**Close-coupled end suction pump for building water circuits**

**Who needs it and why**
- Heating and cooling contractors and building owners, for circulation and boosting in plant rooms.
- A worn pump must be serviced in one visit, without disturbing the pipes.
- We supply pump and motor as one product, and the motor alone as a spare.

**Performance**
- At least 40 m³/h at 6.5 m head, running continuously
- Clean water up to 110 °C, 10 bar working pressure, proof test at 1.5 times that
- No drip from the shaft in normal running
- Motor efficiency 86.5% at rated load (NEMA Premium)
- At most 70 dB(A) at 1 m

**Size and mass**
- At most 550 mm long, 320 mm wide and 420 mm high
- Bolts to a plinth 300 x 150 mm; nothing else carries it
- At most 65 kg dry

**Must fit**
- Inlet: ASME B16.1 class 125, 3 in. Outlet: same, 2 1/2 in, facing up
- Gauge and drain connections: 1/4 NPT
- Motor: interchangeable with NEMA 145 close-coupled pump motors. Pilot 114.3 mm, four 3/8-16 screws on 149.2 mm. Either standard shaft: JM ends 108 mm from the face, JP 186 mm
- Motor sold alone: NEMA 145 foot, axis 88.9 mm up, holes 139.7 x 127 mm
- Supply: three-phase 60 Hz, 460 V or 230 V, through 1/2 in conduit; wiring space to NEC 430.12(B), 275 cm³

**Environment and safety**
- Indoors, up to 40 °C, with condensation and occasional splashes
- A 12 mm test finger must not touch moving parts

**Volume and cost**
- 3,000 a year
- Works cost at most $700, motor included

## Design

**What the water asks for**

I design for a little more than the brief: 44 m³/h at 7.3 m, and 12 bar. The water power is 0.0122 m³/s x 9,810 x 7.3 = 0.87 kW. I allow 7.4 N m at the shaft, which is 1.36 kW at 1,750 rpm. A 2 hp motor gives 8.1 N m, so that is the rating.

The speed comes next. A two-pole motor is lighter, but at twice the speed the same head needs half the impeller diameter, about 78 mm. A 3 in inlet wants an eye of 76 mm, so there would be no room left for vanes, and the noise would rise. With four poles the impeller is 155 mm and its tip runs at 14.2 m/s. u²/g is then 20.6 m, and I expect about 0.355 of that at the working flow, or 7.3 m. The impeller has six backward-curved vanes between two shrouds. Its core carries the passages out to 160 mm, and the wheel is trimmed to 155.

**Which end carries the weight**

The set could stand on the motor's foot, on a base under both ends, or on the casing. The motor's sole lies 88.9 mm below the axis, but the volute reaches 130 mm below it, so the first is out. A base from the casing's feet to the end of the motor's foot would be some 385 mm long on a 150 mm plinth. In 12 mm iron, as wide as the casing's feet, it would also add about 9 kg to a set that I estimate at up to 57 kg, and so exceed the 65 kg limit.

The casing therefore carries everything on two cast feet, 127 x 272 mm over both, and the motor overhangs. A motor of about 25 kg, centred 0.18 m behind the cover's flange, bends the adapter with 44 N m. In a barrel of 122 mm outside and 106 mm inside that is less than 1 MPa. The price is that the pump tips backward until it is anchored. So it must travel and be stored with a wooden block, 74 mm high, strapped under the motor's foot, and its manual must say to hold the motor end with a hoist whenever the foot bolts are loose.

This also settles service. Motor, cover and impeller leave rearward as one unit through a 165 mm register, which the 155 mm impeller clears, and the casing stays on its pipes.

A tangential outlet would be the simplest casting. Its flange would reach about 194 mm to one side, and with the conduit box 136 mm out on the other the width would be 330 mm. I bend the neck back over the axis instead, and the width comes to 287 mm. The outlet face lies 210 mm above an axis that is 163 mm up.

**Iron where it is thick, bronze where it runs**

The casing weighs about 22 kg. In stainless steel at some $10 a kilogram it would take nearly a third of the $700, so it is grey iron, and so is the cover. Bronze CuSn12 goes only into the impeller, the shaft sleeve and two wear rings.

At 3,000 a year sand casting suits the casing. It is parted on the volute's middle plane, with 1.2 degrees of draft. The wall grows from 11 to 17.5 mm round the volute and falls to 8 mm in the neck. I estimate 70 MPa at the roots of tongue and ribs at 12 bar, which is 105 MPa at an 18 bar test, against 207 MPa at which this iron breaks. That is still to be tested.

Pressure on the 165 mm spigot is 1.2 x 21,400 mm² = 25.7 kN, or 3.2 kN for each of eight 5/16-18 screws. On a 34 mm² thread that is 95 MPa.

Seal chamber and motor adapter are one casting with the cover. Separate pieces would add a machined joint, its screws and another centring error. Centring matters here: the wear rings leave only 0.175 mm a side round the impeller's 88 mm skirts.

**Keeping hot water off the shaft**

Packing needs the JP shaft, 78 mm longer. The set would grow from 494 to 572 mm, and packing drips by nature. So I take the JM shaft and a bought 1 1/4 in bellows seal, carbon on ceramic, with EPDM for the hot water. It runs on a 31.75 mm bronze sleeve. O-rings in sleeve and hub, a gasket under the impeller washer and a copper ring under its screw keep the water off the C45 shaft. Six 6 mm holes through the impeller return water from the seal chamber to the eye. Anything that does pass the seal is thrown off by a rubber deflector and leaves through a slot under the adapter, 26 mm long and 10 mm wide.

At 12 bar the water pushes the shaft back with 1.2 x 792 mm² = 950 N. A 6206 bearing at the pump end takes this, held by a clamp plate. A 6203 at the fan end floats on a wave washer, so the shaft can lengthen as it warms.

**A motor behind a standard face**

The rotor is 94.3 mm in diameter and 100 mm long. Rated torque asks a shear of 8.1 / (2 x 0.000698 m³) = 5.8 kPa at its surface, which is modest. Stator and rotor laminations are stamped from the same sheet, the rotor's from the middle of the stator's. The gap is 0.35 mm.

The cage is cast into the bare stack, with bars of 67.5 mm² and end rings of 12 x 26.5 mm. A356 would fill the slots more readily, but it conducts at only 39% IACS. With it, and with M400-50A sheet, I estimate an efficiency of 85.7%, which is 16 W too much loss. So the cage is 99.7% aluminium, at 59% IACS. Of the 43 W that an A356 cage would lose at 1,750 rpm, this saves 43 x (1 - 39 / 59) = 14.6 W.

The laminations are M270-50A, which loses at most 2.7 W/kg at 1.5 T and 50 Hz, against 4.0 for M400-50A. In the stator's 6.6 kg, at about 1.4 T, that saves 1.3 x 6.6 x (1.4 / 1.5)² = 7.5 W, and a little more at 60 Hz.

The price is starting torque. It falls from about 22 N m to 22 x 39 / 59 = 14.5 N m at worst. That is still almost twice the pump's 7.4, but it misses the 19 N m that NEMA design B asks. The bars must be reshaped for more torque at standstill, or the buyer asked to do without design B.

A cast motor frame would need a pattern and heavier walls. A 4 mm sheet, rolled and welded, does the job, if it is bored after the foot and nuts are welded on. Both shields are sand-cast iron. Foot, cowl and box lid are pressed from sheet, and the fan is moulded. The conduit box is die cast with a 2 mm wall, which leaves about 280 cm³ for splices. Nine leads allow either voltage.

Bearings, seal, O-rings, screws, plugs, grease fittings, grommet and clips are bought.

**Building it so that it comes apart**

The wound and varnished stator is pressed into the finished shell, and the conduit box goes on. The rotor is shrunk on its shaft, ground and balanced. Clamp, bearings and front shield follow, and this unit passes through the stator. Wave washer, rear shield, four through bolts, fan and cowl close the motor.

Deflector and sleeve slide on, then the cover with its seal seat. Seal head, key, impeller, washer and screw come next. Last, the unit slides into the casing and the eight screws go in from behind, where a fitter can reach them.

**Against the brief**

- Flow and head: designed for 44 m³/h at 7.3 m; to be tested.
- Pressure: sized for 12 bar; proof test to be done.
- 110 °C water and 40 °C room: to be tested, with the motor's temperature rise.
- Condensation and splashes: weep holes, V-rings and gaskets are drawn; to be spray-tested.
- Shaft drip: to be tested. The seal must never run dry.
- Motor efficiency: not shown yet. Cage and core steel save 14.6 + 7.5 = 22 W where 16 W are needed, which gives about 86.8% against 86.5%. With only 6 W to spare, the losses of this winding must be worked out, then tested, with the starting torque.
- Noise: to be tested.
- Size: met, 494 x 287 x 373 mm against 550 x 320 x 420.
- Plinth: met, 272 x 127 mm on 300 x 150.
- Mass: met by estimate, 50 to 57 kg against 65; to be weighed.
- Service with the pipes in place: met, the 155 mm impeller leaving through the 165 mm register. One visit: to be tried.
- Flanges, 1/4 NPT ports, motor face and JM shaft: met in their nominal sizes (flange circles 152.4 and 139.7, pilot 114.3, shaft 108 mm).
- Motor foot: height and holes met, 88.9 and 139.7 x 127 mm. But cowl and front relief plug reach 3.1 and 1.6 mm below its sole and foul a flat base; the cowl needs a flat, the plug a lower head.
- Supply and conduit: met. Wiring space is about 280 cm³ by estimate against 275; the margin is thin, so it is to be measured.
- Test finger: met. The fan's grille has 4 mm slots. The drip slot is 10 mm wide; at 22 mm a finger could probably reach the turning deflector.
- Cost: not shown; pump and motor must be costed against the $700 before release. The iron castings, the single cover casting and the rolled shell serve it.

Two more points stay open. If every play, run-out and deflection lies one way, I estimate that 0.17 of the wear rings' 0.175 mm is used up. Only 0.005 mm is left, so the tolerances must be worked out, and the rings bored wider if they don't hold. And at a constant 12 bar the front bearing carries an equivalent load of about 1.6 kN. Its life is then (19.5 / 1.6)³ million turns, about 17,000 hours, or two years of continuous running. The buyer must say if that is enough; if not, a larger bearing is needed.

design.py (build123d, millimetres) builds the pieces and their assembly, and ends with product, the parts list, where each made piece names the folder of its shop programs. Its other words: bodies: what moves as one, the first standing still; joins: how the copies of a body hold; joints: a tree, each at 0 in the pose drawn; after: joints that move first; flexible: thin and springy; order: each copy with the way it comes from, and how far; show: about six seconds of the product at work; stands: false if it is held, hung or bolted down; mounted: what a wall, door or bench holds; along: threaded on before the wire is fixed; in_place: wound, tied or threaded where it sits; yearly: how many are made in a year; spec: the ratings, loads, sizes and flows of such a product; drives: what moves each axis; tools: tool points with their payload; harnesses: wires and cables with their ends, holds and runs, cut to length. Part 1 of 3:

FILE: design.py
"""Close-coupled end suction pump, 3 x 2.5 x 6 in, on a 2 hp four-pole NEMA 145JM motor.

Pieces on the shaft's line are drawn about their own Z, which points to the inlet; their Y is up, and their X points
away from the conduit box. Their angles count from X toward Y, the way the shaft turns.
Sizes that end in _X are places along the product's x, from the outlet's centre line.
"""
import functools
import math

from build123d import *


# Main sizes
AXIS_HEIGHT = 163
OUTLET_HEIGHT = 210  # above the axis
INLET_X = 100
JOINT_X = -41  # cover on casing
MOTOR_FACE_X = -108
SHELL_FRONT_X, SHELL_REAR_X = -150, -352
COWL_RIM_X = -353.5
DRAFT = 1.2
SLOPE = math.tan(math.radians(DRAFT))

# Pipe flanges: ASME B16.1 class 125, flat face, 3 in and 2 1/2 in
INLET_RIM, INLET_CIRCLE, INLET_BORE, INLET_THICK = 190.5, 152.4, 76.2, 23.5
OUTLET_RIM, OUTLET_CIRCLE, OUTLET_BORE, OUTLET_THICK = 177.8, 139.7, 63.5, 17.5
FLANGE_HOLE, FLANGE_HOLES, FLANGE_CHAMFER = 19.05, 4, 1
OUTLET_BORE_DEEP, OUTLET_CONE = 14.5, 2.5

# Inch threads: diameter and pitch
UNC_D, UNC_PITCH = 9.525, 1.588  # 3/8-16 UNC
CASING_SCREW_D, CASING_PITCH = 7.94, 1.411  # 5/16-18 UNC
UNF_D, UNF_PITCH = 6.35, 0.907  # 1/4-28 UNF
# Tapped holes: thread and its depth, drill and its depth
CASING_TAP = (CASING_SCREW_D, 12.7, 6.5, 14.9)
END_TAP, FACE_TAP, GREASE_TAP = (UNC_D, 23.5, 7.95, 28.5), (UNC_D, 15, 7.95, 19), (UNF_D, 7, 5.45, 10)
TIE_TAP, COWL_TAP, EARTH_TAP = (5, 16, 4.2, 18.5), (4, 8, 3.3, 10), (4, 9, 3.3, 10.5)
# Ports, ASME B1.20.1 1/4-18 NPT: major diameter at the face, pitch, taper on diameter, and the 7/16 in tap drill
NPT_D, NPT_PITCH, NPT_TAPER, NPT_DRILL = 13.62, 1.411, 1 / 16, 11.1
NPT_DEPTH, NPT_CHAMFER, PORT_DEPTH, FLUSH_DEPTH = 12, 0.45, 36, 18
UNC_LENGTH, BRACKET_SCREW_LENGTH, WASHER, LOCK_WASHER, TOOTHED_WASHER = 25.4, 28.6, 1.6, 2.4, 0.6
PLUG_IN, NIPPLE_IN = 9, 5  # how far they are screwed in
PLUG_SQUARE, PLUG_TURN, PLUG_CREST = 9.5, 15, 0.1  # ASME B16.14; its crests clear the port's roots, so that the flanks wedge
NPT_MEAN_D = round(NPT_D - NPT_TAPER * PLUG_IN / 2, 1)  # halfway down the plug

# Casing
RIB, RIB_EDGE, BLEND = 9, 3, 2.5
DRUM_R, DRUM_FRONT_X = 93, 31.5
THROAT_R, THROAT_X, THROAT_BLEND = 48, 58, 5  # outside of the inlet neck
CONE_R, CONE_X = 54, 41.5  # the front wall thickens toward the neck, against the pressure
INLET_RIB_R, BELT_HIGH, BELT_WIDTHS = 64.5, 6, {180: 68, 360: 76}
INLET_RIB_ROOT = 16  # the ribs flare into the front wall
# The volute's outside: angle, reach from the axis, half depth and half width of the section; and its wall, which grows with the section.
VOLUTE = [(65, 89, 25.5, 25, 11), (90, 98, 26.5, 26, 11), (135, 109, 27.5, 27, 11), (180, 116, 28, 27.5, 11), (225, 122.5, 29.5, 28.5, 12),
          (270, 130, 32, 30, 13.5), (315, 138, 36, 32.5, 15), (360, 145, 39.5, 35, 17), (390, 149, 40.5, 36, 17.5)]
# The outlet neck's outside: x, y, half depth and half width; and its wall
NECK = [(74, 89, 40, 36, 15), (47, 114, 39, 34.5, 12), (24, 134, 38, 34.5, 10), (7, 158, 38, 36.5, 8), (0.5, 182, 39, 38.5, 8), (0, 200, 39, 38.5, 8)]
NECK_RIB = [(27.5, 84), (31, 106), (38.5, 130), (44.5, 151), (45.5, 166)]  # half length, height
CROTCH_WEB = 44  # fills the wedge between drum and neck
GAUGE_HEIGHT, GAUGE_FACE, PORT_BOSS_R = 173, 52, 13
SIDE_RIB = [(-34, GAUGE_HEIGHT + 13), (-41.5, GAUGE_HEIGHT - 9, 60), (-47, 70), (0, 80), (10, GAUGE_HEIGHT + 13)]
DRAIN_R, DRAIN_FACE_X = 113, 39
INLET_TAP_X, INLET_TAP_FACE = 57, 68
FOOT_LENGTH, FOOT_SPAN, FOOT_GAP, FOOT_THICK = 127, 270, 140, 12.5
FOOT_HOLE, FOOT_HOLES_ALONG, FOOT_HOLES_ACROSS = 14, 72, 208
WEB_ROOT, WEB_TOP, WEB_LEAN, WEB_THICK, WEB_TOP_LENGTH, GUSSET_TOP = 68, 88, 27, 11, 43, (96, -62)
REGISTER_D, CHAMBER_FRONT_X, CHAMBER_RIM_X, DIFFUSER_WIDTH = 165, 22, 17, 28
# The tongue ties the front wall to the back: a blunt nose, blended into both walls
TONGUE_R, TONGUE_ANGLE, TONGUE_NOSE, TONGUE_ROOT, TONGUE_FLANKS = 93.5, 80, 10, 13.5, (50, -105)
CASING_CIRCLE, CASING_SCREWS, CASING_BOSS_R, CASING_BOSS_LENGTH = 194, 8, 13, 47
JACK_CIRCLE, JACK_PAD_R, JACK_PAD_LENGTH = 188, 7.5, 25

# Cover
COVER_D, COVER_THICK, COVER_RIM = 236, 15, 7
BARREL_R, BARREL_BORE_R, BARREL_BLEND, ADAPTER_THICK = 61, 53, 14, 11
BARREL_RIB_R, BARREL_RIB_ANGLES = 70, (0, 90, 180)
COVER_HOLE, ADAPTER_HOLE = 9, 10.5
FLUSH_X, FLUSH_FACE, FLUSH_BOSS_R = -68, 74.5, 11.5
FLUSH_WAY, FLUSH_WAY_DEPTH = 6, 48.5
SPIGOT_LENGTH, CASING_CORD, CASING_GROOVE_X = 17, 3, -34
CASING_GROOVE_WIDE, CASING_GROOVE_DEEP = 4, 2.3
SPIGOT_BORE_R, RING_BOSS_R, COVER_WEB_X = 75, 55.5, -45  # the cored ring behind the impeller
SEAL_ROOM_R, SEAL_ROOM_X, GLAND_R, GLAND_FLOOR = 29, -35, 36, 6
DRIP_ROOM_X, DRIP_OPENING, FLUSH_COLUMN_R, FLUSH_WEB = -43, (26, 10, 4), 8, 7  # the opening is too narrow for a 12 mm finger

IMPELLER_D, VANE_WIDTH, SHROUD, EYE_D = 155, 16, 4, 76
UNTRIMMED_D, SHROUD_RISE = 160, 5
VANES, VANE_THICK, VANE_ANGLE, VANE_START_R, VANE_TOP_X = 6, 4, 22, 33, 24
VANE_ROOT, VANE_END_R = 1.5, 76
SKIRT_D, SKIRT_END_X, BACK_SKIRT_END_X = 88, 35, -28
HUB_D, HUB_BACK_X, HUB_NOSE_X = 38, -30, 1
BALANCE_HOLE, BALANCE_CIRCLE = 6, 56
WEAR_RING_D, WEAR_RING_LENGTH, WEAR_RING_PLAY, WEAR_RING_TIGHT = 96, 13, 0.35, 0.075
WEAR_RING_BORE = SKIRT_D + WEAR_RING_PLAY + WEAR_RING_TIGHT  # it closes as the ring is pressed in
BACK_RING_X = -30

# Shaft: NEMA JM extension; from the motor's face its shoulder lies 16 (EQ), its step 73 (ET) and its end 108 (AH)
SHAFT_NECK_D, SLEEVE_SEAT_D, IMPELLER_SEAT_D = 29.36, 25.4, 22.225  # EL, EM and U
SHOULDER_X, STEP_X, SHAFT_END_X, SHAFT_TAIL_X = -92, -35, 0, -390.5
KEY_SIDE, KEY_LENGTH, KEY_X, KEYSEAT_R, KEYSEAT_LENGTH = 4.76, 34.9, -34.2, 8.47, 42  # 3/16 in square key; the keyseat's length is ES
KEYWAY_R, SLEEVE_KEYWAY = KEYSEAT_R + KEY_SIDE + 0.3, 5
END_CENTRE, TAIL_CENTRE, TAIL_NECK_D = 11, 5, 16.5
REAR_SHOULDER_D, ROTOR_LEAD_D, ROTOR_LEAD_X, COLLAR_D = 22, 31, -320, 37
CIRCLIP_GROOVE, CIRCLIP_WIDE, FAN_CLIP_GROOVE, FAN_CLIP_WIDE = 28.6, 1.6, 12, 1.35  # DIN 471; DIN 6799
RELIEF_WIDE, RELIEF_DEEP = 2, 0.25
SLEEVE_D, SLEEVE_CORD, SLEEVE_GROOVE_X, SLEEVE_GROOVE_WIDE, SLEEVE_GROOVE_DEEP = 31.75, 1.5, -52, 2.2, 1.2
SLEEVE_NOSE_X, HUB_SOCKET_D, HUB_GROOVE_X = -23, 32, -27  # the sleeve seals in the impeller's hub and keeps the shaft dry
NOSE_WASHER_D, NOSE_WASHER_BORE, NOSE_WASHER_THICK, NOSE_WASHER_RIM = 34, 10, 9, 6
HUB_GASKET_BORE, HUB_GASKET_D, HUB_GASKET, GASKET_REBATE, SEALING_WASHER = 28, NOSE_WASHER_D, 1, 0.8, 1
DEFLECTOR_BORE, DEFLECTOR_D, DEFLECTOR_THICK, DEFLECTOR_X = 28, 52, 3, -99
SLIP, SPIGOT_PLAY, PILOT_PLAY, TIGHT = 0.04, 0.04, 0.06, 0.05  # on diameter; three spigots and the pilot move the impeller's skirt by 0.08 at most

# Seal: 1 1/4 in rubber bellows seal with a cup seat
SEAT_BORE, SEAT_THICK, SEAL_FACE_X = 47.6, 11, -71
GLAND_BORE = SLEEVE_D + 3
SEAT_D, CUP_FLOOR, CARBON_LENGTH, BELLOWS_LENGTH = 43, 2, 7, 13
SEAL_SHELL_X, SEAL_SHEET, SEAL_SHELL_DEEP, SEAL_HEAD_R, SEAL_BAND_R = -68, 0.6, 10, 22.4, 18.5
SPRING_D, SPRING_WIRE, SPRING_COILS, SPRING_FREE = 42.5, 2.8, 3, 55
SPRING_X = SEAL_SHELL_X + SEAL_SHELL_DEEP + SEAL_SHEET
SPRING_LENGTH = HUB_BACK_X - SEAL_SHEET - SPRING_X

# Nameplate, tags and labels
PLATE_LENGTH, PLATE_HEIGHT, PLATE_CORNER, PLATE_THICK = 65, 56, 4, 1.5
BRACKET_SHEET, BRACKET_HEIGHT, BRACKET_ANGLE, BRACKET_REACH, BRACKET_SHIFT = 3, 44, 157.5, 118, 67
BRACKET_LENGTH, BRACKET_SCREW_ANGLE = PLATE_LENGTH - 1, 112.5
FILM, WARNING_LABEL, WIRING_LABEL = 0.2, (40, 33.5, 3), (46, 26, 1)  # length, height, corner
NFC_TAG, NFC_TAG_AT = (35, 15, 2, 1), (-11, -15.5)  # length, height, corner, thickness; its place on the nameplate
ARROW_TAG, ROTATION_ARROW = (52, 12, 12.5, 23), (40, 6, 14, 13)  # length and width, then those of the head
TAG_ANGLE, ROTATION_ARROW_ANGLE, ROTATION_ARROW_X = 159.5, 81, -289

# Motor frame: NEMA 145JM
MOTOR_D, SHELL_SHEET, SHELL_WALL = 168, 4, 2.5  # the shell as rolled, and where it is bored for the shields
STATOR_SEAT_D, STATOR_SEAT_X, REAR_BORE_DEEP = 162.5, -200, 15  # the stator's seat begins there, and ends in a shoulder
STUD_X, STUD_D, STUD_LENGTH, STUD_PLAY = -194, 4, 6, 0.2  # a stud in the shell keys the stator before its seat grips it
PILOT_D, PILOT_HIGH, FACE_CIRCLE, FACE_SCREWS = 114.3, 3.5, 149.2, 4
RECESS_ANGLE, RECESS_PITCH, RECESSES, RECESS_WIDE, RECESS_LENGTH, RECESS_DEEP = 5.5, 13, 3, 11.5, 25, 6
VENT_LENGTH = 8.5  # over this length each recess is open to the inside; behind it, its floor is a baffle
VENT_IN_R, INTAKE_R, INTAKE_WIDE, INTAKE_ARC, INTAKE_ANGLE, INTAKES = 62, 69, 8, 34, 75, 4
INDEX_D, INDEX_DEEP, INDEX_LENGTH = 1.5, 0.5, 3.5  # a mark at the seam, on the conduit box's side
PRY_D, PRY_DEEP, PRY_GAP = 20, 2.3, 1.5  # notches at the through bolts, to lever the shield off the shell
MOTOR_FOOT_DROP, MOTOR_FOOT_WIDTH, MOTOR_FOOT_LENGTH, MOTOR_FOOT_SHEET, MOTOR_FOOT_X = 88.9, 165, 150, 3, -322
CRADLE_ARC, CRADLE_WIDTH, MOTOR_FOOT_CORNER = 70, 114, 5
MOTOR_HOLE, MOTOR_HOLES_ACROSS, MOTOR_HOLES_ALONG, MOTOR_HOLE_X = 8.7, 139.7, (0, 101.6, 127), -184.5
# The lifting nut takes an eye bolt DIN 580 M8, for the motor alone; the whole pump is slung round the cover's barrel
CAP_X, CAP_D, CAP_HIGH = -321, 22, 3  # its flange is the flat seat of the eye's collar
LIFTING_THREAD, LIFTING_DEEP, LIFTING_FLOOR, CAP_HOLE, CAP_SHANK = 8, 13.5, 1.5, 12, 9  # it is blind, so that no bolt reaches the winding
BOX_NUT = (5, 9, 4, 7, 0.7)  # weld nut DIN 929: thread, across flats, height, the collar's diameter and height
BOX_NUT_HOLE = BOX_NUT[3]
WEEP_XS, WEEP_HOLE, WEEP_BORE = (SHELL_REAR_X + 10, SHELL_FRONT_X - 14), 6, 3  # drains for condensate
MOTOR_PLATE, MOTOR_PLATE_THICK, MOTOR_PLATE_X, MOTOR_PLATE_ANGLE = (100, 40, 3), 0.5, -250, 20
FRONT_NIPPLE_X, REAR_NIPPLE_X, REAR_NIPPLE_ANGLE = -118, -362, 105
REAR_FACE_X, SHIELD_SPIGOT, SHIELD_INSIDE_R = -368, 5, 77.5
TIE_LENGTH, TIE_PASSAGE, M5_CLEAR, M4_CLEAR = 230, 6.5, 5.5, 4.8
FRONT_BEARING, FRONT_BEARING_X = (30, 62, 16, 9), -138  # 6206: bore, outside, width, balls
REAR_BEARING, REAR_BEARING_X = (17, 40, 12, 8), -353  # 6203
WAVE_GAP = 2
CLAMP_THICK, CLAMP_SCREW_R, GREASE_WAY, GREASE_RIB = 5, 39, 5, 11
CLAMP_NIP = 0.2  # the locked bearing stands out of its hub by this, so that the clamp bears on it
FRONT_FLOOR, REAR_FLOOR, FRONT_RIB_HIGH, REAR_RIB_HIGH = 6, 5, 11, 7.5
FRONT_RIB, FRONT_RIB_R, REAR_RIB, REAR_RIB_R, REAR_RIBS = (46, GREASE_RIB, 1), 57, (58, GREASE_RIB, 1), 51, 4
CLAMP_BOSS, TIE_BOSS, LUG_WIDE = (14.5, 14.5, 6), (24, 20, 9), 16
BEARING_SHOULDER, SHAFT_GAP, RECESS_PAD_R = 4, 0.35, 69.5
FRONT_V_RING, REAR_V_RING = (4, 6), (3, 4.5)  # V-30A and V-16A: section and fitted width
MOTOR_R = MOTOR_D / 2
SHELL_BORE_R, SHELL_ROLLED_R = MOTOR_R - SHELL_WALL, MOTOR_R - SHELL_SHEET
PRY_R, INDEX_R = MOTOR_R - PRY_DEEP + PRY_D / 2, MOTOR_R - INDEX_DEEP + INDEX_D / 2

# Stator and rotor
CORE_X, CORE_LENGTH, STATOR_BORE, AIR_GAP = -290, 100, 95, 0.35
STATOR_D, LANDS, LAND_WIDE, YOKE_R = STATOR_SEAT_D + 0.08, 8, 22, 77.5  # the cooling air passes between the lands
STATOR_RIM = [(STATOR_D / 2 - 0.3, 0), (STATOR_D / 2, 2), (STATOR_D / 2, CORE_LENGTH)]  # with its lead-in
SLOTS, SLOT_MOUTH, SLOT_TOP_R, SLOT_TOP_WIDE, SLOT_END_R, SLOT_END_WIDE = 36, 2.5, 48.5, 4.4, 62, 6.6
SLOT_FLARE = (SLOT_END_WIDE - SLOT_TOP_WIDE) / 2 / (SLOT_END_R - SLOT_TOP_R)
SUPPLY_VOLTS, SUPPLY_HZ, MOTOR_AMPS, CONDUCTORS = 460, 60, 2.9, 49  # conductors in a slot, for 0.7 T in the gap
LINER, LINER_OUT, WEDGE, WEDGE_LAP = 0.25, 3, 0.35, 5
MOTOR_POLES, PHASES, FIRST_BELT = 4, "UVW", 40  # the angle of phase U's first slots
COIL_IN_R, TIER, PHASE_PAPER, COIL_EDGE, COIL_SHOULDER = 49, 6.5, 0.25, 2.5, 16  # the end turns lie in three tiers, U outermost
COIL_GAP, COIL_NECK, COIL_OUT = 4, 10, 36  # from the core: where the wires gather in a knuckle, are gathered, and end
PAPER_IN_R, PAPER_OUT_R, PAPER_OVER, PAPER_ARC = 48.3, 70, 3, 136  # the papers between the phases stand out beyond the copper all round
PAPER_LAP, LIP_TAPER, LIP_ROOM = 4, 2, 2.7  # the lip by which a knuckle paper laps a phase paper
COIL_ARCH, PAPER_TOP, PAPER_FOLD = COIL_NECK + PHASE_PAPER, COIL_OUT + PAPER_OVER, 2 * PHASE_PAPER
LACING_WIDE, LACING_THICK, KNOT_THICK, KNOT_LEAN = 2.5, 0.4, 0.9, 25  # the leads' knots sit on the outer edge of the coils' nose
LEAD_TIES = {"upper": (155, 5.5), "lower": (195, 6.2)}  # at each side of the leads' way out: angle, and the diameter of the bundle
SLOT_PITCH, POLE_ARC = 360 / SLOTS, 360 / MOTOR_POLES
BELT_ARC = POLE_ARC / len(PHASES)
TIER_R = {phase: COIL_IN_R + k * (TIER + PHASE_PAPER) for k, phase in enumerate(reversed(PHASES))}
COIL_OUT_R, CROWN_R = TIER_R["U"] + TIER, TIER_R["V"] + TIER / 2
ROTOR_BORE, BARS, END_RING, END_RING_IN_R, END_RING_OUT_R = 34, 28, 12, 20, 46.5
BAR_ROOT_R, BAR_ROOT_WIDE, BAR_TOP_WIDE = 29, 2.6, 5.2  # round-ended bars between teeth of nearly even width
SLOT_BRIDGE = 0.4  # the iron over each bar, as ground: so thin that it saturates, and little flux leaks across it
ROTOR_D, SKEW = STATOR_BORE - 2 * AIR_GAP, SLOT_PITCH
BAR_TOP_R = ROTOR_D / 2 - SLOT_BRIDGE
WAFTERS, WAFTER_HIGH, WAFTER_THICK = 7, 9, 3
END_RING_R = (END_RING_IN_R + END_RING_OUT_R) / 2

# Fan and cowl
COWL_D, COWL_LENGTH, COWL_SHEET, COWL_CORNER = 184, 40.5, 1.5, 22
COWL_SCREW_X, COWL_SCREWS, COWL_NOTCH = -359.5, 3, 16
GRILLE, GRILLE_SLOT = [(54, 36, 26), (28.5, 18, 19)], 4  # rings of slots: radius, count, length
FAN_D, FAN_X, FAN_LENGTH, FAN_BLADES, FAN_BORE, FAN_FLAT = 136, -372.5, 14, 9, 15, 6.5
FAN_HUB_D, FAN_WALL, FAN_BLADE, FAN_ROOT, FAN_LEAD_IN, FAN_PLAY = 21, 2.5, 2.3, 1.2, 2, 0.1
FAN_EYE_R, FAN_FULL_R = 30, 48  # between these the blades rise to their full height

# Conduit box
BOX_X, BOX_WIDTH, BOX_HEIGHT, BOX_CORNER = -302.5, 75.5, 106.5, 8
BOX_BACK, BOX_DEPTH = 87, 42  # its back, from the axis
BOX_WALL = 2  # leaves the room for splices of NEC 430.12(B)
LID_SHEET, LID_LIP, LABEL_UP, LABEL_ALONG = 1.2, 5, 8.5, 5
GASKET, GASKET_GAP, LID_STOP_D, SADDLE_RIM = 2, 1.4, 7, 2  # both foam gaskets are squeezed until metal meets metal
LID_SCREWS_ALONG, LID_SCREWS_UP, LID_THREAD = 62, 93, 8
LEAD_X, LEAD_HOLE, BOX_SCREW_PITCH, SADDLE = -312, 18, 32, (48, 30, 8)
CONDUIT_HOLE = 22.2  # for 1/2 in conduit
EARTH_AT, EARTH_BOSS, EARTH_WASHER = (20, -34), 11, 0.5
LEAD_FREE, SPLICE_REACH, SPLICE_Z = 160, 30, 35  # each lead stands about 6 in free in the box

SEAT = (Align.CENTER, Align.CENTER, Align.MIN)
HANG = (Align.CENTER, Align.CENTER, Align.MAX)


def polar(radius, angle):
    return radius * math.cos(math.radians(angle)), radius * math.sin(math.radians(angle))


def pattern(count, first):
    """Angles at even steps round the axis."""
    return [first + k * 360 / count for k in range(count)]


def radial(angle, radius, z):
    """A plane that faces outward from the axis; its X lies along the axis."""
    return Plane((*polar(radius, angle), z), x_dir=(0, 0, 1), z_dir=(*polar(1, angle), 0))


def outline(corners, plane=Plane.XZ):
    """A face through corners (u, v) or (u, v, radius). On the default plane they are (r, z), to be revolved about Z."""
    with BuildSketch() as sketch:
        with BuildLine():
            Polyline(*[corner[:2] for corner in corners], close=True)
        make_face()
        for u, v, radius in [corner for corner in corners if len(corner) == 3]:
            fillet(sketch.vertices().sort_by_distance((u, v, 0))[0], radius)
    face = sketch.face()
    return plane * (face if face.normal_at().Z > 0 else -face)


def both_sides(corners):
    """Corners, then their mirror images about the second axis."""
    return corners + [(-u, *rest) for u, *rest in reversed(corners)]


def drilled(d, depth):
    """Half the section of a hole from z = 0 downward, ending in the point of a 118 degree drill."""
    return outline([(0, 0), (d / 2, 0), (d / 2, -depth), (0, -depth - 0.3 * d)])


@functools.cache
def tapped_hole(d, depth, drill, drill_depth):
    """The room of a tapped hole, from z = 0 downward, ending in the point of a 140 degree drill."""
    with BuildPart() as hole:
        revolve(outline([(0, 0), (d / 2, 0), (d / 2, -depth), (drill / 2, -depth), (drill / 2, -drill_depth),
                         (0, -drill_depth - 0.182 * drill)]), Axis.Z)
    return hole.part


def npt_corner(depth, inset=0):
    """A point (r, z) on the pipe thread's cone, that far under the port's face."""
    return (NPT_D - NPT_TAPER * depth) / 2 - inset, -depth


def pipe_port(drill_depth):
    """The room of a taper-tapped port, from z = 0 downward."""
    r = NPT_DRILL / 2
    with BuildPart() as port:
        revolve(outline([(0, 0), (NPT_D / 2 + NPT_CHAMFER, 0), npt_corner(NPT_CHAMFER), npt_corner(NPT_DEPTH), (r, -NPT_DEPTH), (r, -drill_depth),
                         (0, -drill_depth - 0.3 * NPT_DRILL)]), Axis.Z)
    return port.part


CASING_ANGLES = pattern(CASING_SCREWS, 180 / CASING_SCREWS)
JACK_ANGLES = pattern(2, 135)
FLANGE_ANGLES = pattern(FLANGE_HOLES, 45)
BALANCE_ANGLES, VANE_ANGLES = pattern(VANES, 0), pattern(VANES, 180 / VANES)
FACE_ANGLES = pattern(FACE_SCREWS, 45)
CLAMP_ANGLES, GROUP_ANGLES = pattern(2, 0), pattern(MOTOR_POLES // 2, 0)
COWL_ANGLES = pattern(COWL_SCREWS, 90)
GAUGE_PORTS = [Plane((0, GAUGE_HEIGHT, way * GAUGE_FACE), x_dir=(1, 0, 0), z_dir=(0, 0, way)) for way in (1, -1)]
DRAIN_PORT = Plane((0, -DRAIN_R, DRAIN_FACE_X))
INLET_PORT = radial(0, INLET_TAP_FACE, INLET_TAP_X)
FLUSH_PORT = radial(90, FLUSH_FACE, FLUSH_X)
OUTLET_FACE = radial(90, OUTLET_HEIGHT, 0)


# ---------------------------------------------------------------- Pump end

STATIONS = [(*polar(reach - deep, angle), deep, *rest) for angle, reach, deep, *rest in VOLUTE] + NECK


def volute_sections(inside, count=28):
    """Oval sections at even steps from the tongue to the outlet, of the waterway or of the outside."""
    depths = Edge.make_spline([Vector(x, y, deep) for x, y, deep, _, _ in STATIONS])
    widths = Edge.make_spline([Vector(x, y, wide) for x, y, _, wide, _ in STATIONS])
    walls = Edge.make_spline([Vector(x, y, wall) for x, y, _, _, wall in STATIONS])
    sections = []
    for k in range(count + 1):
        at, way, inset = depths @ (k / count), depths % (k / count), inside * (walls @ (k / count)).Z
        plane = Plane((at.X, at.Y, 0), x_dir=(-way.Y, way.X, 0), z_dir=(way.X, way.Y, 0))
        sections.append(Wire([Edge.make_ellipse(at.Z - inset, (widths @ (k / count)).Z - inset, plane)]))
    return sections


def rib_flank(z, *corner):
    """A corner in the section of a rib that is drafted from the parting z = 0."""
    return (RIB / 2 + 0.4 - abs(z) * SLOPE, z, *corner)


RIB_SECTION = both_sides([rib_flank(z) for z in (-60, 0, 60)])


def rib(face, edge=RIB_EDGE, drafted=False):
    """A cast rib to both sides of its outline, with rounded edges. One that crosses the parting is drafted."""
    across = face.normal_at()
    with BuildPart() as web:
        extrude(face, RIB if drafted else RIB / 2, both=True)
        if drafted:
            section = outline(RIB_SECTION, Plane((0, 0, 0), x_dir=across, z_dir=across.cross(Vector(0, 0, 1))))
            extrude(section, OUTLET_HEIGHT, both=True, mode=Mode.INTERSECT)
        sides = web.faces().filter_by(GeomType.PLANE).filter_by(lambda side: abs(side.normal_at().dot(across)) > 0.9)
        fillet(sides.edges().filter_by(lambda rim: not drafted or abs(rim.center().Z) > 0.01), edge)
    return web.part


FOOT_TOP, OUTLET_BACK = FOOT_THICK - AXIS_HEIGHT, OUTLET_HEIGHT - OUTLET_THICK


def web_face(y):
    """How far out the leaning web's outer face lies at that height."""
    return WEB_ROOT - (y - FOOT_TOP) * math.tan(math.radians(WEB_LEAN))


def casing_foot():
    """Sole plate and leaning web of the foot on the +X side, drafted from the parting."""
    sole, tip, heel = -AXIS_HEIGHT, FOOT_SPAN / 2 + 1, FOOT_GAP / 2
    with BuildPart() as foot:
        section = outline([(heel + 3, sole - 3), (tip, sole - 3), (tip, FOOT_TOP, 4.5), (WEB_ROOT, FOOT_TOP, 4), (web_face(-WEB_TOP), -WEB_TOP),
                           (web_face(-WEB_TOP) - WEB_THICK, -WEB_TOP), (WEB_ROOT - WEB_THICK, FOOT_TOP, 10)], Plane.XY)
        extrude(section, FOOT_LENGTH / 2 + 1, taper=DRAFT)
        mirror(about=Plane.XY)
        side = outline(both_sides([(FOOT_LENGTH / 2, sole), (FOOT_LENGTH / 2, FOOT_TOP - 1.8, 4.5), (WEB_TOP_LENGTH / 2, -WEB_TOP - 2)]), Plane.ZY)
        extrude(side, FOOT_SPAN, both=True, mode=Mode.INTERSECT)
        fillet([edge for edge in foot.edges() if min(abs((edge @ 0).Z), abs((edge @ 1).Z)) > 1
                and abs(edge.center().Z) > WEB_TOP_LENGTH / 2 + 1 and edge.center().Y > sole + 0.1], 2)
    return foot.part


def belt_rib(angle, reach):
    side = BELT_WIDTHS[angle] / 2
    belt = both_sides([(side - 12, DRUM_R - 20), (side, DRUM_R - 7, 8), (side, reach + BELT_HIGH, side - 2)])
    return rib(outline(belt, Plane.ZX.rotated((0, 0, angle))), drafted=True)


def cast_on(casting, shapes, radius=BLEND):
    """Adds shapes to a casting, with a fillet all round their roots."""
    add(shapes)
    fillet(casting.edges(Select.NEW), radius)


def round_boss(radius, length, edge, flare=0):
    """A boss with a rounded edge, from z = 0 downward; it widens at the slope flare."""
    with BuildPart() as boss:
        revolve(outline([(0, 0), (radius, 0, edge), (radius + flare * length, -length), (0, -length)]), Axis.Z)
    return boss.part


def joint_bosses(circle, angles, radius, length, edge):
    """Bosses that run from the joint face into the volute."""
    boss = Plane((circle / 2, 0, JOINT_X + length), x_dir=(-1, 0, 0)) * round_boss(radius, length, edge, -SLOPE)
    return [boss.rotate(Axis.Z, angle) for angle in angles]


def volute_room():
    """The cored room round the impeller: diffuser, volute and neck."""
    with BuildPart() as water:
        with BuildSketch():  # the diffuser ends at the tongue
            with BuildLine():
                spiral = Spline(*[station[:2] for station in STATIONS[1:len(VOLUTE) + 2]])
                nose = Vector(polar(TONGUE_R, TONGUE_ANGLE))
                tongue = CenterArc(nose, TONGUE_NOSE, TONGUE_FLANKS[0], TONGUE_FLANKS[1] - TONGUE_FLANKS[0])
                Line(spiral @ 1, tongue @ 0)
                Polyline(tongue @ 1, (0, 0), spiral @ 0)
            make_face()
        extrude(amount=DIFFUSER_WIDTH / 2, both=True)
        fillet(water.faces().filter_by(Axis.Z).edges(), TONGUE_ROOT)
        add(Solid.make_loft(volute_sections(inside=True)))
    return water.part


def casing_drum():
    """The drum round the impeller, with the inlet neck and flange."""
    flange_back = INLET_X - INLET_THICK
    with BuildPart() as drum:
        revolve(outline([(0, JOINT_X), (DRUM_R + JOINT_X * SLOPE, JOINT_X), (DRUM_R, 0), (DRUM_R - DRUM_FRONT_X * SLOPE, DRUM_FRONT_X, 3),
                         (CONE_R, CONE_X, 6), (THROAT_R, THROAT_X, 20), (THROAT_R, flange_back, THROAT_BLEND),
                         (INLET_RIM / 2 + INLET_THICK * SLOPE, flange_back, 2.5), (INLET_RIM / 2, INLET_X - FLANGE_CHAMFER),
                         (INLET_RIM / 2 - FLANGE_CHAMFER, INLET_X), (0, INLET_X)], Plane.YZ), Axis.Z)
        toe = INLET_RIB_R + INLET_RIB_ROOT
        web = both_sides([(toe, DRUM_FRONT_X - 12), (toe, DRUM_FRONT_X - 1), (INLET_RIB_R, CONE_X + 1, INLET_RIB_ROOT), (INLET_RIB_R, flange_back + 5)])
        cast_on(drum, [rib(outline(web, plane)) for plane in (Plane.XZ, Plane.YZ)], 3)
        cast_on(drum, INLET_PORT * round_boss(PORT_BOSS_R - 1, 28, 2))
    return drum.part


def casing_volute():
    """The volute, with the outlet neck and flange."""
    sections = volute_sections(inside=False)
    with BuildPart() as volute:
        add([Solid.make_loft(sections[:13]), Solid.make_loft(sections[12:])])
        flange = outline([(0, OUTLET_HEIGHT), (OUTLET_RIM / 2 - FLANGE_CHAMFER, OUTLET_HEIGHT), (OUTLET_RIM / 2, OUTLET_HEIGHT - FLANGE_CHAMFER),
                          (OUTLET_RIM / 2, OUTLET_BACK, 2.5), (0, OUTLET_BACK - OUTLET_CONE)], Plane.XY)
        cast_on(volute, revolve(flange, Axis.Y, mode=Mode.PRIVATE), 4)
    return volute.part


def gauge_bosses():
    with BuildPart() as pair:
        with BuildSketch():
            with Locations((0, GAUGE_HEIGHT)):
                Circle(PORT_BOSS_R + 1)
                Rectangle(2 * PORT_BOSS_R + 2, OUTLET_BACK - GAUGE_HEIGHT + 8, align=(Align.CENTER, Align.MIN))
        extrude(amount=GAUGE_FACE, taper=DRAFT)
        mirror(about=Plane.XY)
        fillet(pair.faces().filter_by(Axis.Z).edges(), BLEND)
    return pair.part


def neck_ribs():
    """A rib from the drum to each gauge boss, and the web under the neck between them."""
    with BuildSketch(Plane.ZY) as side:
        with BuildLine():
            edge = Spline(*NECK_RIB)
            other = mirror(edge, Plane.YZ).edge()
            Line(edge @ 0, other @ 0)
            Line(edge @ 1, other @ 1)
        make_face()
    web = [polar(DRUM_R - 4, 90), polar(DRUM_R - 4, 50), *[station[:2] for station in NECK[:4]], (0, NECK[3][1])]
    with BuildPart() as ribs:
        extrude(side.sketch, RIB, both=True)
        extrude(outline(RIB_SECTION), OUTLET_HEIGHT, both=True, mode=Mode.INTERSECT)
        fillet(ribs.edges().filter_by(GeomType.LINE, reverse=True), RIB_EDGE)
        extrude(outline(web, Plane.XY), CROTCH_WEB / 2, both=True)
        fillet(ribs.edges(Select.NEW).filter_by(Axis.Y), BLEND)
    return ribs.part


@functools.cache
def casing_body():
    """The casing's outside, solid."""
    with BuildPart() as body:
        add(casing_drum())
        cast_on(body, casing_volute(), 2)
        cast_on(body, joint_bosses(CASING_CIRCLE, CASING_ANGLES, CASING_BOSS_R + 0.6, CASING_BOSS_LENGTH, 6), 1.5)
        cast_on(body, joint_bosses(JACK_CIRCLE, JACK_ANGLES, JACK_PAD_R, JACK_PAD_LENGTH, 3), 1.5)  # the cover's jacking screws bear on these
        cast_on(body, [belt_rib(angle, reach) for angle, reach, *_ in VOLUTE if angle in BELT_WIDTHS], 1.5)
        cast_on(body, gauge_bosses())
        cast_on(body, neck_ribs(), 1.5)
        cast_on(body, rib(outline(SIDE_RIB, Plane.XY)), 1.5)
        cast_on(body, DRAIN_PORT * round_boss(PORT_BOSS_R - 1.5, 30, 2, SLOPE))
        foot = casing_foot()
        gusset = rib(outline([(WEB_ROOT - 2, FOOT_TOP - 6), (FOOT_SPAN / 2 - 2, FOOT_TOP - 6), GUSSET_TOP, (web_face(-108) - 5, -108)], Plane.XY))
        for piece in (foot, gusset):
            cast_on(body, [piece, piece.mirror(Plane.YZ)], 1.4)
    return body.part


# The casing's bore as (r, z): register, cored front of the impeller chamber, wear ring seat and inlet
REGISTER = [(REGISTER_D / 2 + 1, JOINT_X), (REGISTER_D / 2, JOINT_X + 2.5), (REGISTER_D / 2, 0)]
CHAMBER = [(REGISTER_D / 2, CHAMBER_RIM_X, 11), (RING_BOSS_R, CHAMBER_FRONT_X, 10)]
RING_SEAT = [(WEAR_RING_D / 2 + 0.5, CHAMBER_FRONT_X), (WEAR_RING_D / 2, CHAMBER_FRONT_X + 1), (WEAR_RING_D / 2, SKIRT_END_X),
             (SKIRT_D / 2 + 1.5, SKIRT_END_X), (SKIRT_D / 2 + 1.5, SKIRT_END_X + 3), (INLET_BORE / 2, SKIRT_END_X + 3), (INLET_BORE / 2, INLET_X)]


def make_casing():
    with BuildPart() as waterway:
        revolve(outline([(0, JOINT_X), *REGISTER, *CHAMBER, *RING_SEAT, (0, INLET_X)]), Axis.Z)
        add(volute_room())
    with BuildPart() as holes:
        with Locations((0, 0, INLET_X)), PolarLocations(INLET_CIRCLE / 2, FLANGE_HOLES, FLANGE_ANGLES[0]):
            Cylinder(FLANGE_HOLE / 2, INLET_THICK, align=HANG)
        with Locations(OUTLET_FACE):
            Cylinder(OUTLET_BORE / 2, OUTLET_BORE_DEEP, align=HANG)
            with PolarLocations(OUTLET_CIRCLE / 2, FLANGE_HOLES, FLANGE_ANGLES[0]):
                Cylinder(FLANGE_HOLE / 2, OUTLET_THICK + 2.5, align=HANG)
        with Locations(radial(270, AXIS_HEIGHT, 0)), GridLocations(FOOT_HOLES_ALONG, FOOT_HOLES_ACROSS, 2, 2):
            Cylinder(FOOT_HOLE / 2, FOOT_THICK + 1, align=HANG)
        with Locations(*[Plane((*polar(CASING_CIRCLE / 2, angle), JOINT_X), z_dir=(0, 0, -1)) for angle in CASING_ANGLES]):
            add(tapped_hole(*CASING_TAP))
        with Locations(*GAUGE_PORTS, DRAIN_PORT, INLET_PORT):
            add(pipe_port(PORT_DEPTH))
    with BuildPart() as casing:
        add(casing_body())
        add(waterway.part, mode=Mode.SUBTRACT)
        add(holes.part, mode=Mode.SUBTRACT)
    return casing.part


def cover_body():
    """Casing cover, seal chamber and motor adapter in one casting, before it is drilled."""
    back, spigot_r, flange = JOINT_X - COVER_THICK, (REGISTER_D - SPIGOT_PLAY) / 2, MOTOR_FACE_X + ADAPTER_THICK
    nose, ring_end, seat_floor = JOINT_X + SPIGOT_LENGTH, BACK_RING_X + WEAR_RING_LENGTH, SEAL_FACE_X - SEAT_THICK
    groove = [CASING_GROOVE_X + way * CASING_GROOVE_WIDE / 2 for way in (-1, 1)]
    recess = MOTOR_FACE_X + PILOT_HIGH + 1
    with BuildPart() as cover:
        outside = [(PILOT_D / 2 + 0.5, MOTOR_FACE_X), (MOTOR_R - 0.7, MOTOR_FACE_X), (MOTOR_R, MOTOR_FACE_X + 0.7), (MOTOR_R, flange, 1.5),
                   (BARREL_R, flange, 3), (BARREL_R, back + WASHER, BARREL_BLEND), (COVER_D / 2 - COVER_RIM - 1, back + WASHER),
                   (COVER_D / 2 - COVER_RIM, back), (COVER_D / 2, back, 2.5), (COVER_D / 2, JOINT_X - 0.7),
                   (COVER_D / 2 - 0.7, JOINT_X)]
        spigot = [(spigot_r, JOINT_X), (spigot_r, groove[0]), (spigot_r - CASING_GROOVE_DEEP, groove[0]),
                  (spigot_r - CASING_GROOVE_DEEP, groove[1]), (spigot_r, groove[1]), (spigot_r, nose - 2), (spigot_r - 1, nose)]
        cored_ring = [(SPIGOT_BORE_R, nose, 2), (SPIGOT_BORE_R - 1, COVER_WEB_X, 4), (RING_BOSS_R + 1.5, COVER_WEB_X, 4), (RING_BOSS_R, ring_end, 2)]
        ring_seat = [(WEAR_RING_D / 2 + 0.5, ring_end), (WEAR_RING_D / 2, ring_end - 1), (WEAR_RING_D / 2, BACK_RING_X),
                     (SKIRT_D / 2 + 1.5, BACK_RING_X)]
        seal_room = [(SKIRT_D / 2 + 1, SEAL_ROOM_X, 3), (SEAL_ROOM_R + 2, SEAL_ROOM_X, 3), (SEAL_ROOM_R, SEAL_FACE_X - 1, 2)]
        gland = [(SEAT_BORE / 2 + 0.6, SEAL_FACE_X - 1), (SEAT_BORE / 2, SEAL_FACE_X - 2.5), (SEAT_BORE / 2, seat_floor),
                 (GLAND_BORE / 2, seat_floor), (GLAND_BORE / 2, seat_floor - GLAND_FLOOR)]
        drip_room = [(GLAND_R, seat_floor - GLAND_FLOOR, 6), (GLAND_R + 2.5, DRIP_ROOM_X, 4), (BARREL_BORE_R - 1.5, DRIP_ROOM_X, 5)]
        pilot = [(BARREL_BORE_R, recess), (PILOT_D / 2, recess), (PILOT_D / 2, MOTOR_FACE_X + 0.5)]  # NEMA JM
        revolve(outline(outside + spigot + cored_ring + ring_seat + seal_room + gland + drip_room + pilot, Plane.XZ.rotated((0, 0, 300))), Axis.Z)
        for angle in BARREL_RIB_ANGLES:
            web = outline([(BARREL_BORE_R + 1, flange - 5), (BARREL_RIB_R, flange - 5), (BARREL_RIB_R, back + 7), (BARREL_BORE_R + 1, back + 7)],
                          Plane.XZ.rotated((0, 0, angle)))
            cast_on(cover, rib(web, edge=BLEND))
        # Flush port: a boss on top, and a column down to the seal chamber
        with BuildPart(mode=Mode.PRIVATE) as boss:
            with Locations(FLUSH_PORT):
                Cylinder(FLUSH_BOSS_R, FLUSH_FACE - BARREL_BORE_R - 2, align=HANG)
            fillet(boss.edges().sort_by(Axis.Y)[-1], 3)
        cast_on(cover, boss.part)
        with BuildSketch(FLUSH_PORT.offset(BARREL_BORE_R + 1 - FLUSH_FACE)):
            Circle(FLUSH_COLUMN_R)
            Rectangle(JOINT_X - FLUSH_X, FLUSH_WEB, align=(Align.MIN, Align.CENTER))
        extrude(amount=GLAND_R - BARREL_BORE_R - 4)
        fillet(cover.edges(Select.NEW), 2)
        with BuildSketch(radial(270, BARREL_R, (flange + back) / 2 - 2)):
            RectangleRounded(*DRIP_OPENING)
        extrude(amount=1.75 * (BARREL_R - BARREL_BORE_R), both=True, mode=Mode.SUBTRACT)
    return cover.part


def make_cover():
    with BuildPart() as cover:
        add(cover_body())
        with Locations(FLUSH_PORT):
            add(pipe_port(FLUSH_DEPTH), mode=Mode.SUBTRACT)
            Cylinder(FLUSH_WAY / 2, FLUSH_WAY_DEPTH, align=HANG, mode=Mode.SUBTRACT)
        with Locations((0, 0, JOINT_X)):
            with PolarLocations(CASING_CIRCLE / 2, CASING_SCREWS, CASING_ANGLES[0]):
                Cylinder(COVER_HOLE / 2, COVER_THICK, align=HANG, mode=Mode.SUBTRACT)
            with PolarLocations(JACK_CIRCLE / 2, len(JACK_ANGLES), JACK_ANGLES[0]):  # tapped for jacking the cover out
                Cylinder(CASING_SCREW_D / 2, COVER_THICK, align=HANG, mode=Mode.SUBTRACT)
        with Locations((0, 0, MOTOR_FACE_X)), PolarLocations(FACE_CIRCLE / 2, FACE_SCREWS, FACE_ANGLES[0]):
            Cylinder(ADAPTER_HOLE / 2, ADAPTER_THICK, align=SEAT, mode=Mode.SUBTRACT)
    return cover.part


def make_wear_ring():
    inner, outer = WEAR_RING_BORE / 2, (WEAR_RING_D + WEAR_RING_TIGHT) / 2
    with BuildPart() as ring:
        revolve(outline([(inner, 0), (outer - 0.4, 0), (outer, 1), (outer, WEAR_RING_LENGTH), (inner + 0.7, WEAR_RING_LENGTH),
                         (inner, WEAR_RING_LENGTH - 0.7)]), Axis.Z)
    return ring.part


@functools.cache
def impeller_passages():
    """The cored room in the impeller: the eye, and the passages between the vanes."""
    tip, half, eye, hub = UNTRIMMED_D / 2, VANE_WIDTH / 2, EYE_D / 2, HUB_D / 2
    back = -half - SHROUD
    wrap = lambda r: -math.degrees(math.log(r / VANE_START_R) / math.tan(math.radians(VANE_ANGLE)))
    with BuildPart() as passages:
        revolve(outline([(tip, -half), (tip, half), (eye, half + SHROUD_RISE, 11), (eye, SKIRT_END_X), (0, SKIRT_END_X), (0, HUB_NOSE_X),
                         (NOSE_WASHER_D / 2 + 0.5, HUB_NOSE_X), (hub + 7, -half, 14)]), Axis.Z)
        with BuildSketch(mode=Mode.PRIVATE) as vane:  # a logarithmic spiral with round ends
            camber = Edge.make_spline([Vector(*polar(r, wrap(r))) for r in (*range(VANE_START_R, VANE_END_R - 3, 6), VANE_END_R)])
            flanks = [[camber @ (k / 10) + (camber % (k / 10)).cross(Vector(0, 0, way * VANE_THICK / 2)) for k in range(11)] for way in (1, -1)]
            with BuildLine():
                for flank in flanks:
                    Spline(*flank)
                ThreePointArc(flanks[0][0], camber @ 0 - camber % 0 * (VANE_THICK / 2), flanks[1][0])
                ThreePointArc(flanks[0][-1], camber @ 1 + camber % 1 * (VANE_THICK / 2), flanks[1][-1])
            make_face()
        with BuildSketch(Plane.XY.offset(back)):
            with PolarLocations(0, VANES, VANE_ANGLES[0]):
                add(vane.sketch)
        extrude(amount=VANE_TOP_X - back, dir=(0, 0, 1), mode=Mode.SUBTRACT)
        fillet(passages.edges(Select.NEW), VANE_ROOT)
    return passages.part


# The cast pocket between hub and back skirt, as (r, z)
IMPELLER_POCKET = [(HUB_D / 2, HUB_BACK_X), (HUB_D / 2 + 0.5, -VANE_WIDTH / 2 - SHROUD, 3), (SKIRT_D / 2 - 6, -VANE_WIDTH / 2 - SHROUD, 3),
                   (SKIRT_D / 2 - 5, BACK_SKIRT_END_X)]


def make_impeller():
    """Enclosed, with backward-curved vanes, a skirt at each side and balance holes. Its origin lies midway between the shrouds."""
    tip, half, skirt = IMPELLER_D / 2, VANE_WIDTH / 2, SKIRT_D / 2
    back, bore, socket = -half - SHROUD, IMPELLER_SEAT_D / 2, HUB_SOCKET_D / 2
    with BuildPart() as impeller:
        revolve(outline([(bore, SLEEVE_NOSE_X + 0.5), (bore + 0.5, SLEEVE_NOSE_X), (socket, SLEEVE_NOSE_X),
                         (socket, HUB_BACK_X + 0.3), (socket + 0.3, HUB_BACK_X), *IMPELLER_POCKET,
                         (skirt - 0.7, BACK_SKIRT_END_X), (skirt, BACK_SKIRT_END_X + 0.7), (skirt, back, 2),
                         (tip, back), (tip, half + SHROUD), (skirt, half + SHROUD + SHROUD_RISE, 4), (skirt, SKIRT_END_X - 0.7),
                         (skirt - 0.7, SKIRT_END_X), (bore, SKIRT_END_X)]), Axis.Z)
        add(impeller_passages(), mode=Mode.SUBTRACT)
        with Locations((0, 0, HUB_GROOVE_X)):  # the O-ring's groove
            Cylinder(SLEEVE_D / 2 + SLEEVE_GROOVE_DEEP, SLEEVE_GROOVE_WIDE, mode=Mode.SUBTRACT)
        with Locations((0, 0, HUB_BACK_X)):
            Box(KEYWAY_R, KEY_SIDE + SLIP, HUB_NOSE_X - HUB_BACK_X, align=(Align.MIN, Align.CENTER, Align.MIN), mode=Mode.SUBTRACT)
            with PolarLocations(BALANCE_CIRCLE / 2, VANES, BALANCE_ANGLES[0]):
                Cylinder(BALANCE_HOLE / 2, -HUB_BACK_X, align=SEAT, mode=Mode.SUBTRACT)
    return impeller.part

def make_sleeve():
    length, step, groove = SLEEVE_NOSE_X - SHOULDER_X, STEP_X + 0.5 - SHOULDER_X, SLEEVE_GROOVE_X - SHOULDER_X
    bore, lip, outer = SLEEVE_SEAT_D / 2, IMPELLER_SEAT_D / 2 + 0.15, SLEEVE_D / 2
    with BuildPart() as sleeve:
        revolve(outline([(bore + 0.4, 0), (outer - 0.4, 0), (outer, 0.4), (outer, length - 2), (outer - 0.6, length), (lip, length), (lip, step),
                         (bore, step), (bore, 0.4)]), Axis.Z)
        with Locations((0, 0, groove), (0, 0, step - SLEEVE_GROOVE_WIDE / 2)):  # the O-ring's groove, and the keyway's run-out
            Cylinder(bore + SLEEVE_GROOVE_DEEP, SLEEVE_GROOVE_WIDE, mode=Mode.SUBTRACT)
        with Locations((0, 0, step)):
            Box(KEYWAY_R, SLEEVE_KEYWAY, length - step, align=(Align.MIN, Align.CENTER, Align.MIN), mode=Mode.SUBTRACT)
    return sleeve.part


def make_impeller_washer():
    """It bears on the hub close round the shaft; the gasket in its rebate keeps the water out of the keyway."""
    bore, land, rim = NOSE_WASHER_BORE / 2, HUB_GASKET_BORE / 2, NOSE_WASHER_D / 2
    with BuildPart() as washer:
        revolve(outline([(bore, 0), (land, 0), (land, GASKET_REBATE), (rim, GASKET_REBATE), (rim, NOSE_WASHER_RIM),
                         (rim - 4, NOSE_WASHER_THICK), (bore, NOSE_WASHER_THICK)]), Axis.Z)
    return washer.part


def ring(bore, outside, length):
    with BuildPart() as plain:
        with BuildSketch():
            Circle(outside / 2)
            Circle(bore / 2, mode=Mode.SUBTRACT)
        extrude(amount=length)
    return plain.part


def make_hub_gasket():
    return ring(HUB_GASKET_BORE, HUB_GASKET_D, HUB_GASKET)


def make_deflector():
    return ring(DEFLECTOR_BORE, DEFLECTOR_D, DEFLECTOR_THICK)


# The bracket's ear seen along the shaft, and the casing screw in it
EAR_SCREW = Vector(polar(CASING_CIRCLE / 2, BRACKET_SCREW_ANGLE - BRACKET_ANGLE)) + Vector(-BRACKET_REACH, BRACKET_SHIFT)
EAR = [(-25, BRACKET_HEIGHT / 2, 6), (EAR_SCREW.X - 11, EAR_SCREW.Y + 9, 8), (EAR_SCREW.X - 11, EAR_SCREW.Y - 11, 8), (-25, -BRACKET_HEIGHT / 2, 6)]


def make_nameplate_bracket():
    """An angle of sheet: its ear lies on z = 0 under one casing screw, and its face stands on x = 0."""
    tip, t, half = min(EAR)[0], BRACKET_SHEET, BRACKET_HEIGHT / 2
    with BuildPart() as bracket:
        section = outline([(tip, 0), (0, 0, t), (0, BRACKET_LENGTH), (t, BRACKET_LENGTH), (t, -t, 2 * t), (tip, -t)])
        extrude(section, half, both=True)
        extrude(outline([(t + 1, half), *EAR, (t + 1, -half)], Plane.XY.offset(-t)), PLATE_LENGTH + t, mode=Mode.INTERSECT)
        fillet(bracket.edges().filter_by(Axis.X).group_by(Axis.Z)[-1], PLATE_CORNER)
        with Locations(EAR_SCREW):
            Hole(COVER_HOLE / 2)
    return bracket.part


def tablet(length, height, corner, thick):
    with BuildPart() as flat:
        with BuildSketch():
            RectangleRounded(length, height, corner)
        extrude(amount=thick)
    return flat.part


def make_nameplate():
    return tablet(PLATE_LENGTH, PLATE_HEIGHT, PLATE_CORNER, PLATE_THICK)


def make_warning_label():
    return tablet(*WARNING_LABEL, FILM)


def make_wiring_label():
    return tablet(*WIRING_LABEL, FILM)


def arrow_corners(length, width, head_length, head_width):
    """As (across, along), from the tip."""
    barb = head_length - length / 2
    return [(0, -length / 2), *both_sides([(head_width / 2, barb), (width / 2, barb), (width / 2, length / 2)])]


def wrapped_arrow(size, diameter):
    """Film stuck round that diameter, with its middle on +X and its tip toward -Y."""
    with BuildPart() as arrow:
        with Locations((0, 0, -size[-1])):
            add(ring(diameter, diameter + 2 * FILM, 2 * size[-1]))
        extrude(outline(arrow_corners(*size), Plane.ZY), diameter, dir=(1, 0, 0), mode=Mode.INTERSECT)
    return arrow.part


def make_arrow_tag():
    """On the cover's rim. It points to the NFC tag, and says nothing of the rotation."""
    return wrapped_arrow(ARROW_TAG, COVER_D)


def make_rotation_arrow():
    """On top of the motor: clockwise, seen from the fan. All but its tip is."""
    return wrapped_arrow(ROTATION_ARROW, MOTOR_D)


# ---------------------------------------------------------------- Motor

RECESS_ROWS = [[start + way * (RECESS_ANGLE + k * RECESS_PITCH) for k in range(RECESSES)] for start, way in ((180, 1), (0, -1))]
TIE_BOSS_END, SHIELD_BLEND = SHELL_FRONT_X - MOTOR_FACE_X, 2
TIE_HOLES = [Plane((*polar(FACE_CIRCLE / 2, angle), TIE_BOSS_END - SHIELD_BLEND), z_dir=(0, 0, -1)) for angle in FACE_ANGLES]
GREASE_ANGLES, REAR_RIB_ANGLES = pattern(2, 90), pattern(REAR_RIBS, REAR_NIPPLE_ANGLE)
FRONT_GREASE = [radial(angle, MOTOR_R, FRONT_NIPPLE_X - MOTOR_FACE_X) for angle in GREASE_ANGLES]
REAR_GREASE = [radial(REAR_NIPPLE_ANGLE + turn, MOTOR_R, REAR_NIPPLE_X - REAR_FACE_X) for turn in (0, 180)]
CIRCLIP_X, FAN_CLIP_X = FRONT_BEARING_X + FRONT_BEARING[2], FAN_X - FAN_LENGTH - FAN_PLAY - FAN_CLIP_WIDE
# The shaft's ground seats: diameter, shoulder and free end. The bearings' are k6
REAR_SEAT = (REAR_BEARING[0] + 0.012, REAR_BEARING_X + REAR_BEARING[2], REAR_BEARING_X - 1)
ROTOR_SEAT = (ROTOR_BORE + TIGHT, CORE_X + CORE_LENGTH, CORE_X - 1)
FRONT_SEAT = (FRONT_BEARING[0] + 0.015, FRONT_BEARING_X, CIRCLIP_X + 5)
SLEEVE_SEAT = (SLEEVE_SEAT_D - SLIP, SHOULDER_X, STEP_X)
IMPELLER_SEAT = (IMPELLER_SEAT_D - SLIP / 2, STEP_X, SHAFT_END_X)
GROUND_SEATS = [REAR_SEAT, ROTOR_SEAT, FRONT_SEAT, SLEEVE_SEAT, IMPELLER_SEAT]
# Its steps from the fan's end: diameter, and where it begins
SHAFT_STEPS = [(FAN_BORE - SLIP, SHAFT_TAIL_X), (TAIL_NECK_D, FAN_X), (REAR_SEAT[0], REAR_SEAT[2]), (REAR_SHOULDER_D, REAR_SEAT[1]),
               (ROTOR_LEAD_D, ROTOR_LEAD_X), (ROTOR_SEAT[0], ROTOR_SEAT[2]), (COLLAR_D, ROTOR_SEAT[1]), FRONT_SEAT[:2],
               (SHAFT_NECK_D, FRONT_SEAT[2]), SLEEVE_SEAT[:2], IMPELLER_SEAT[:2]]
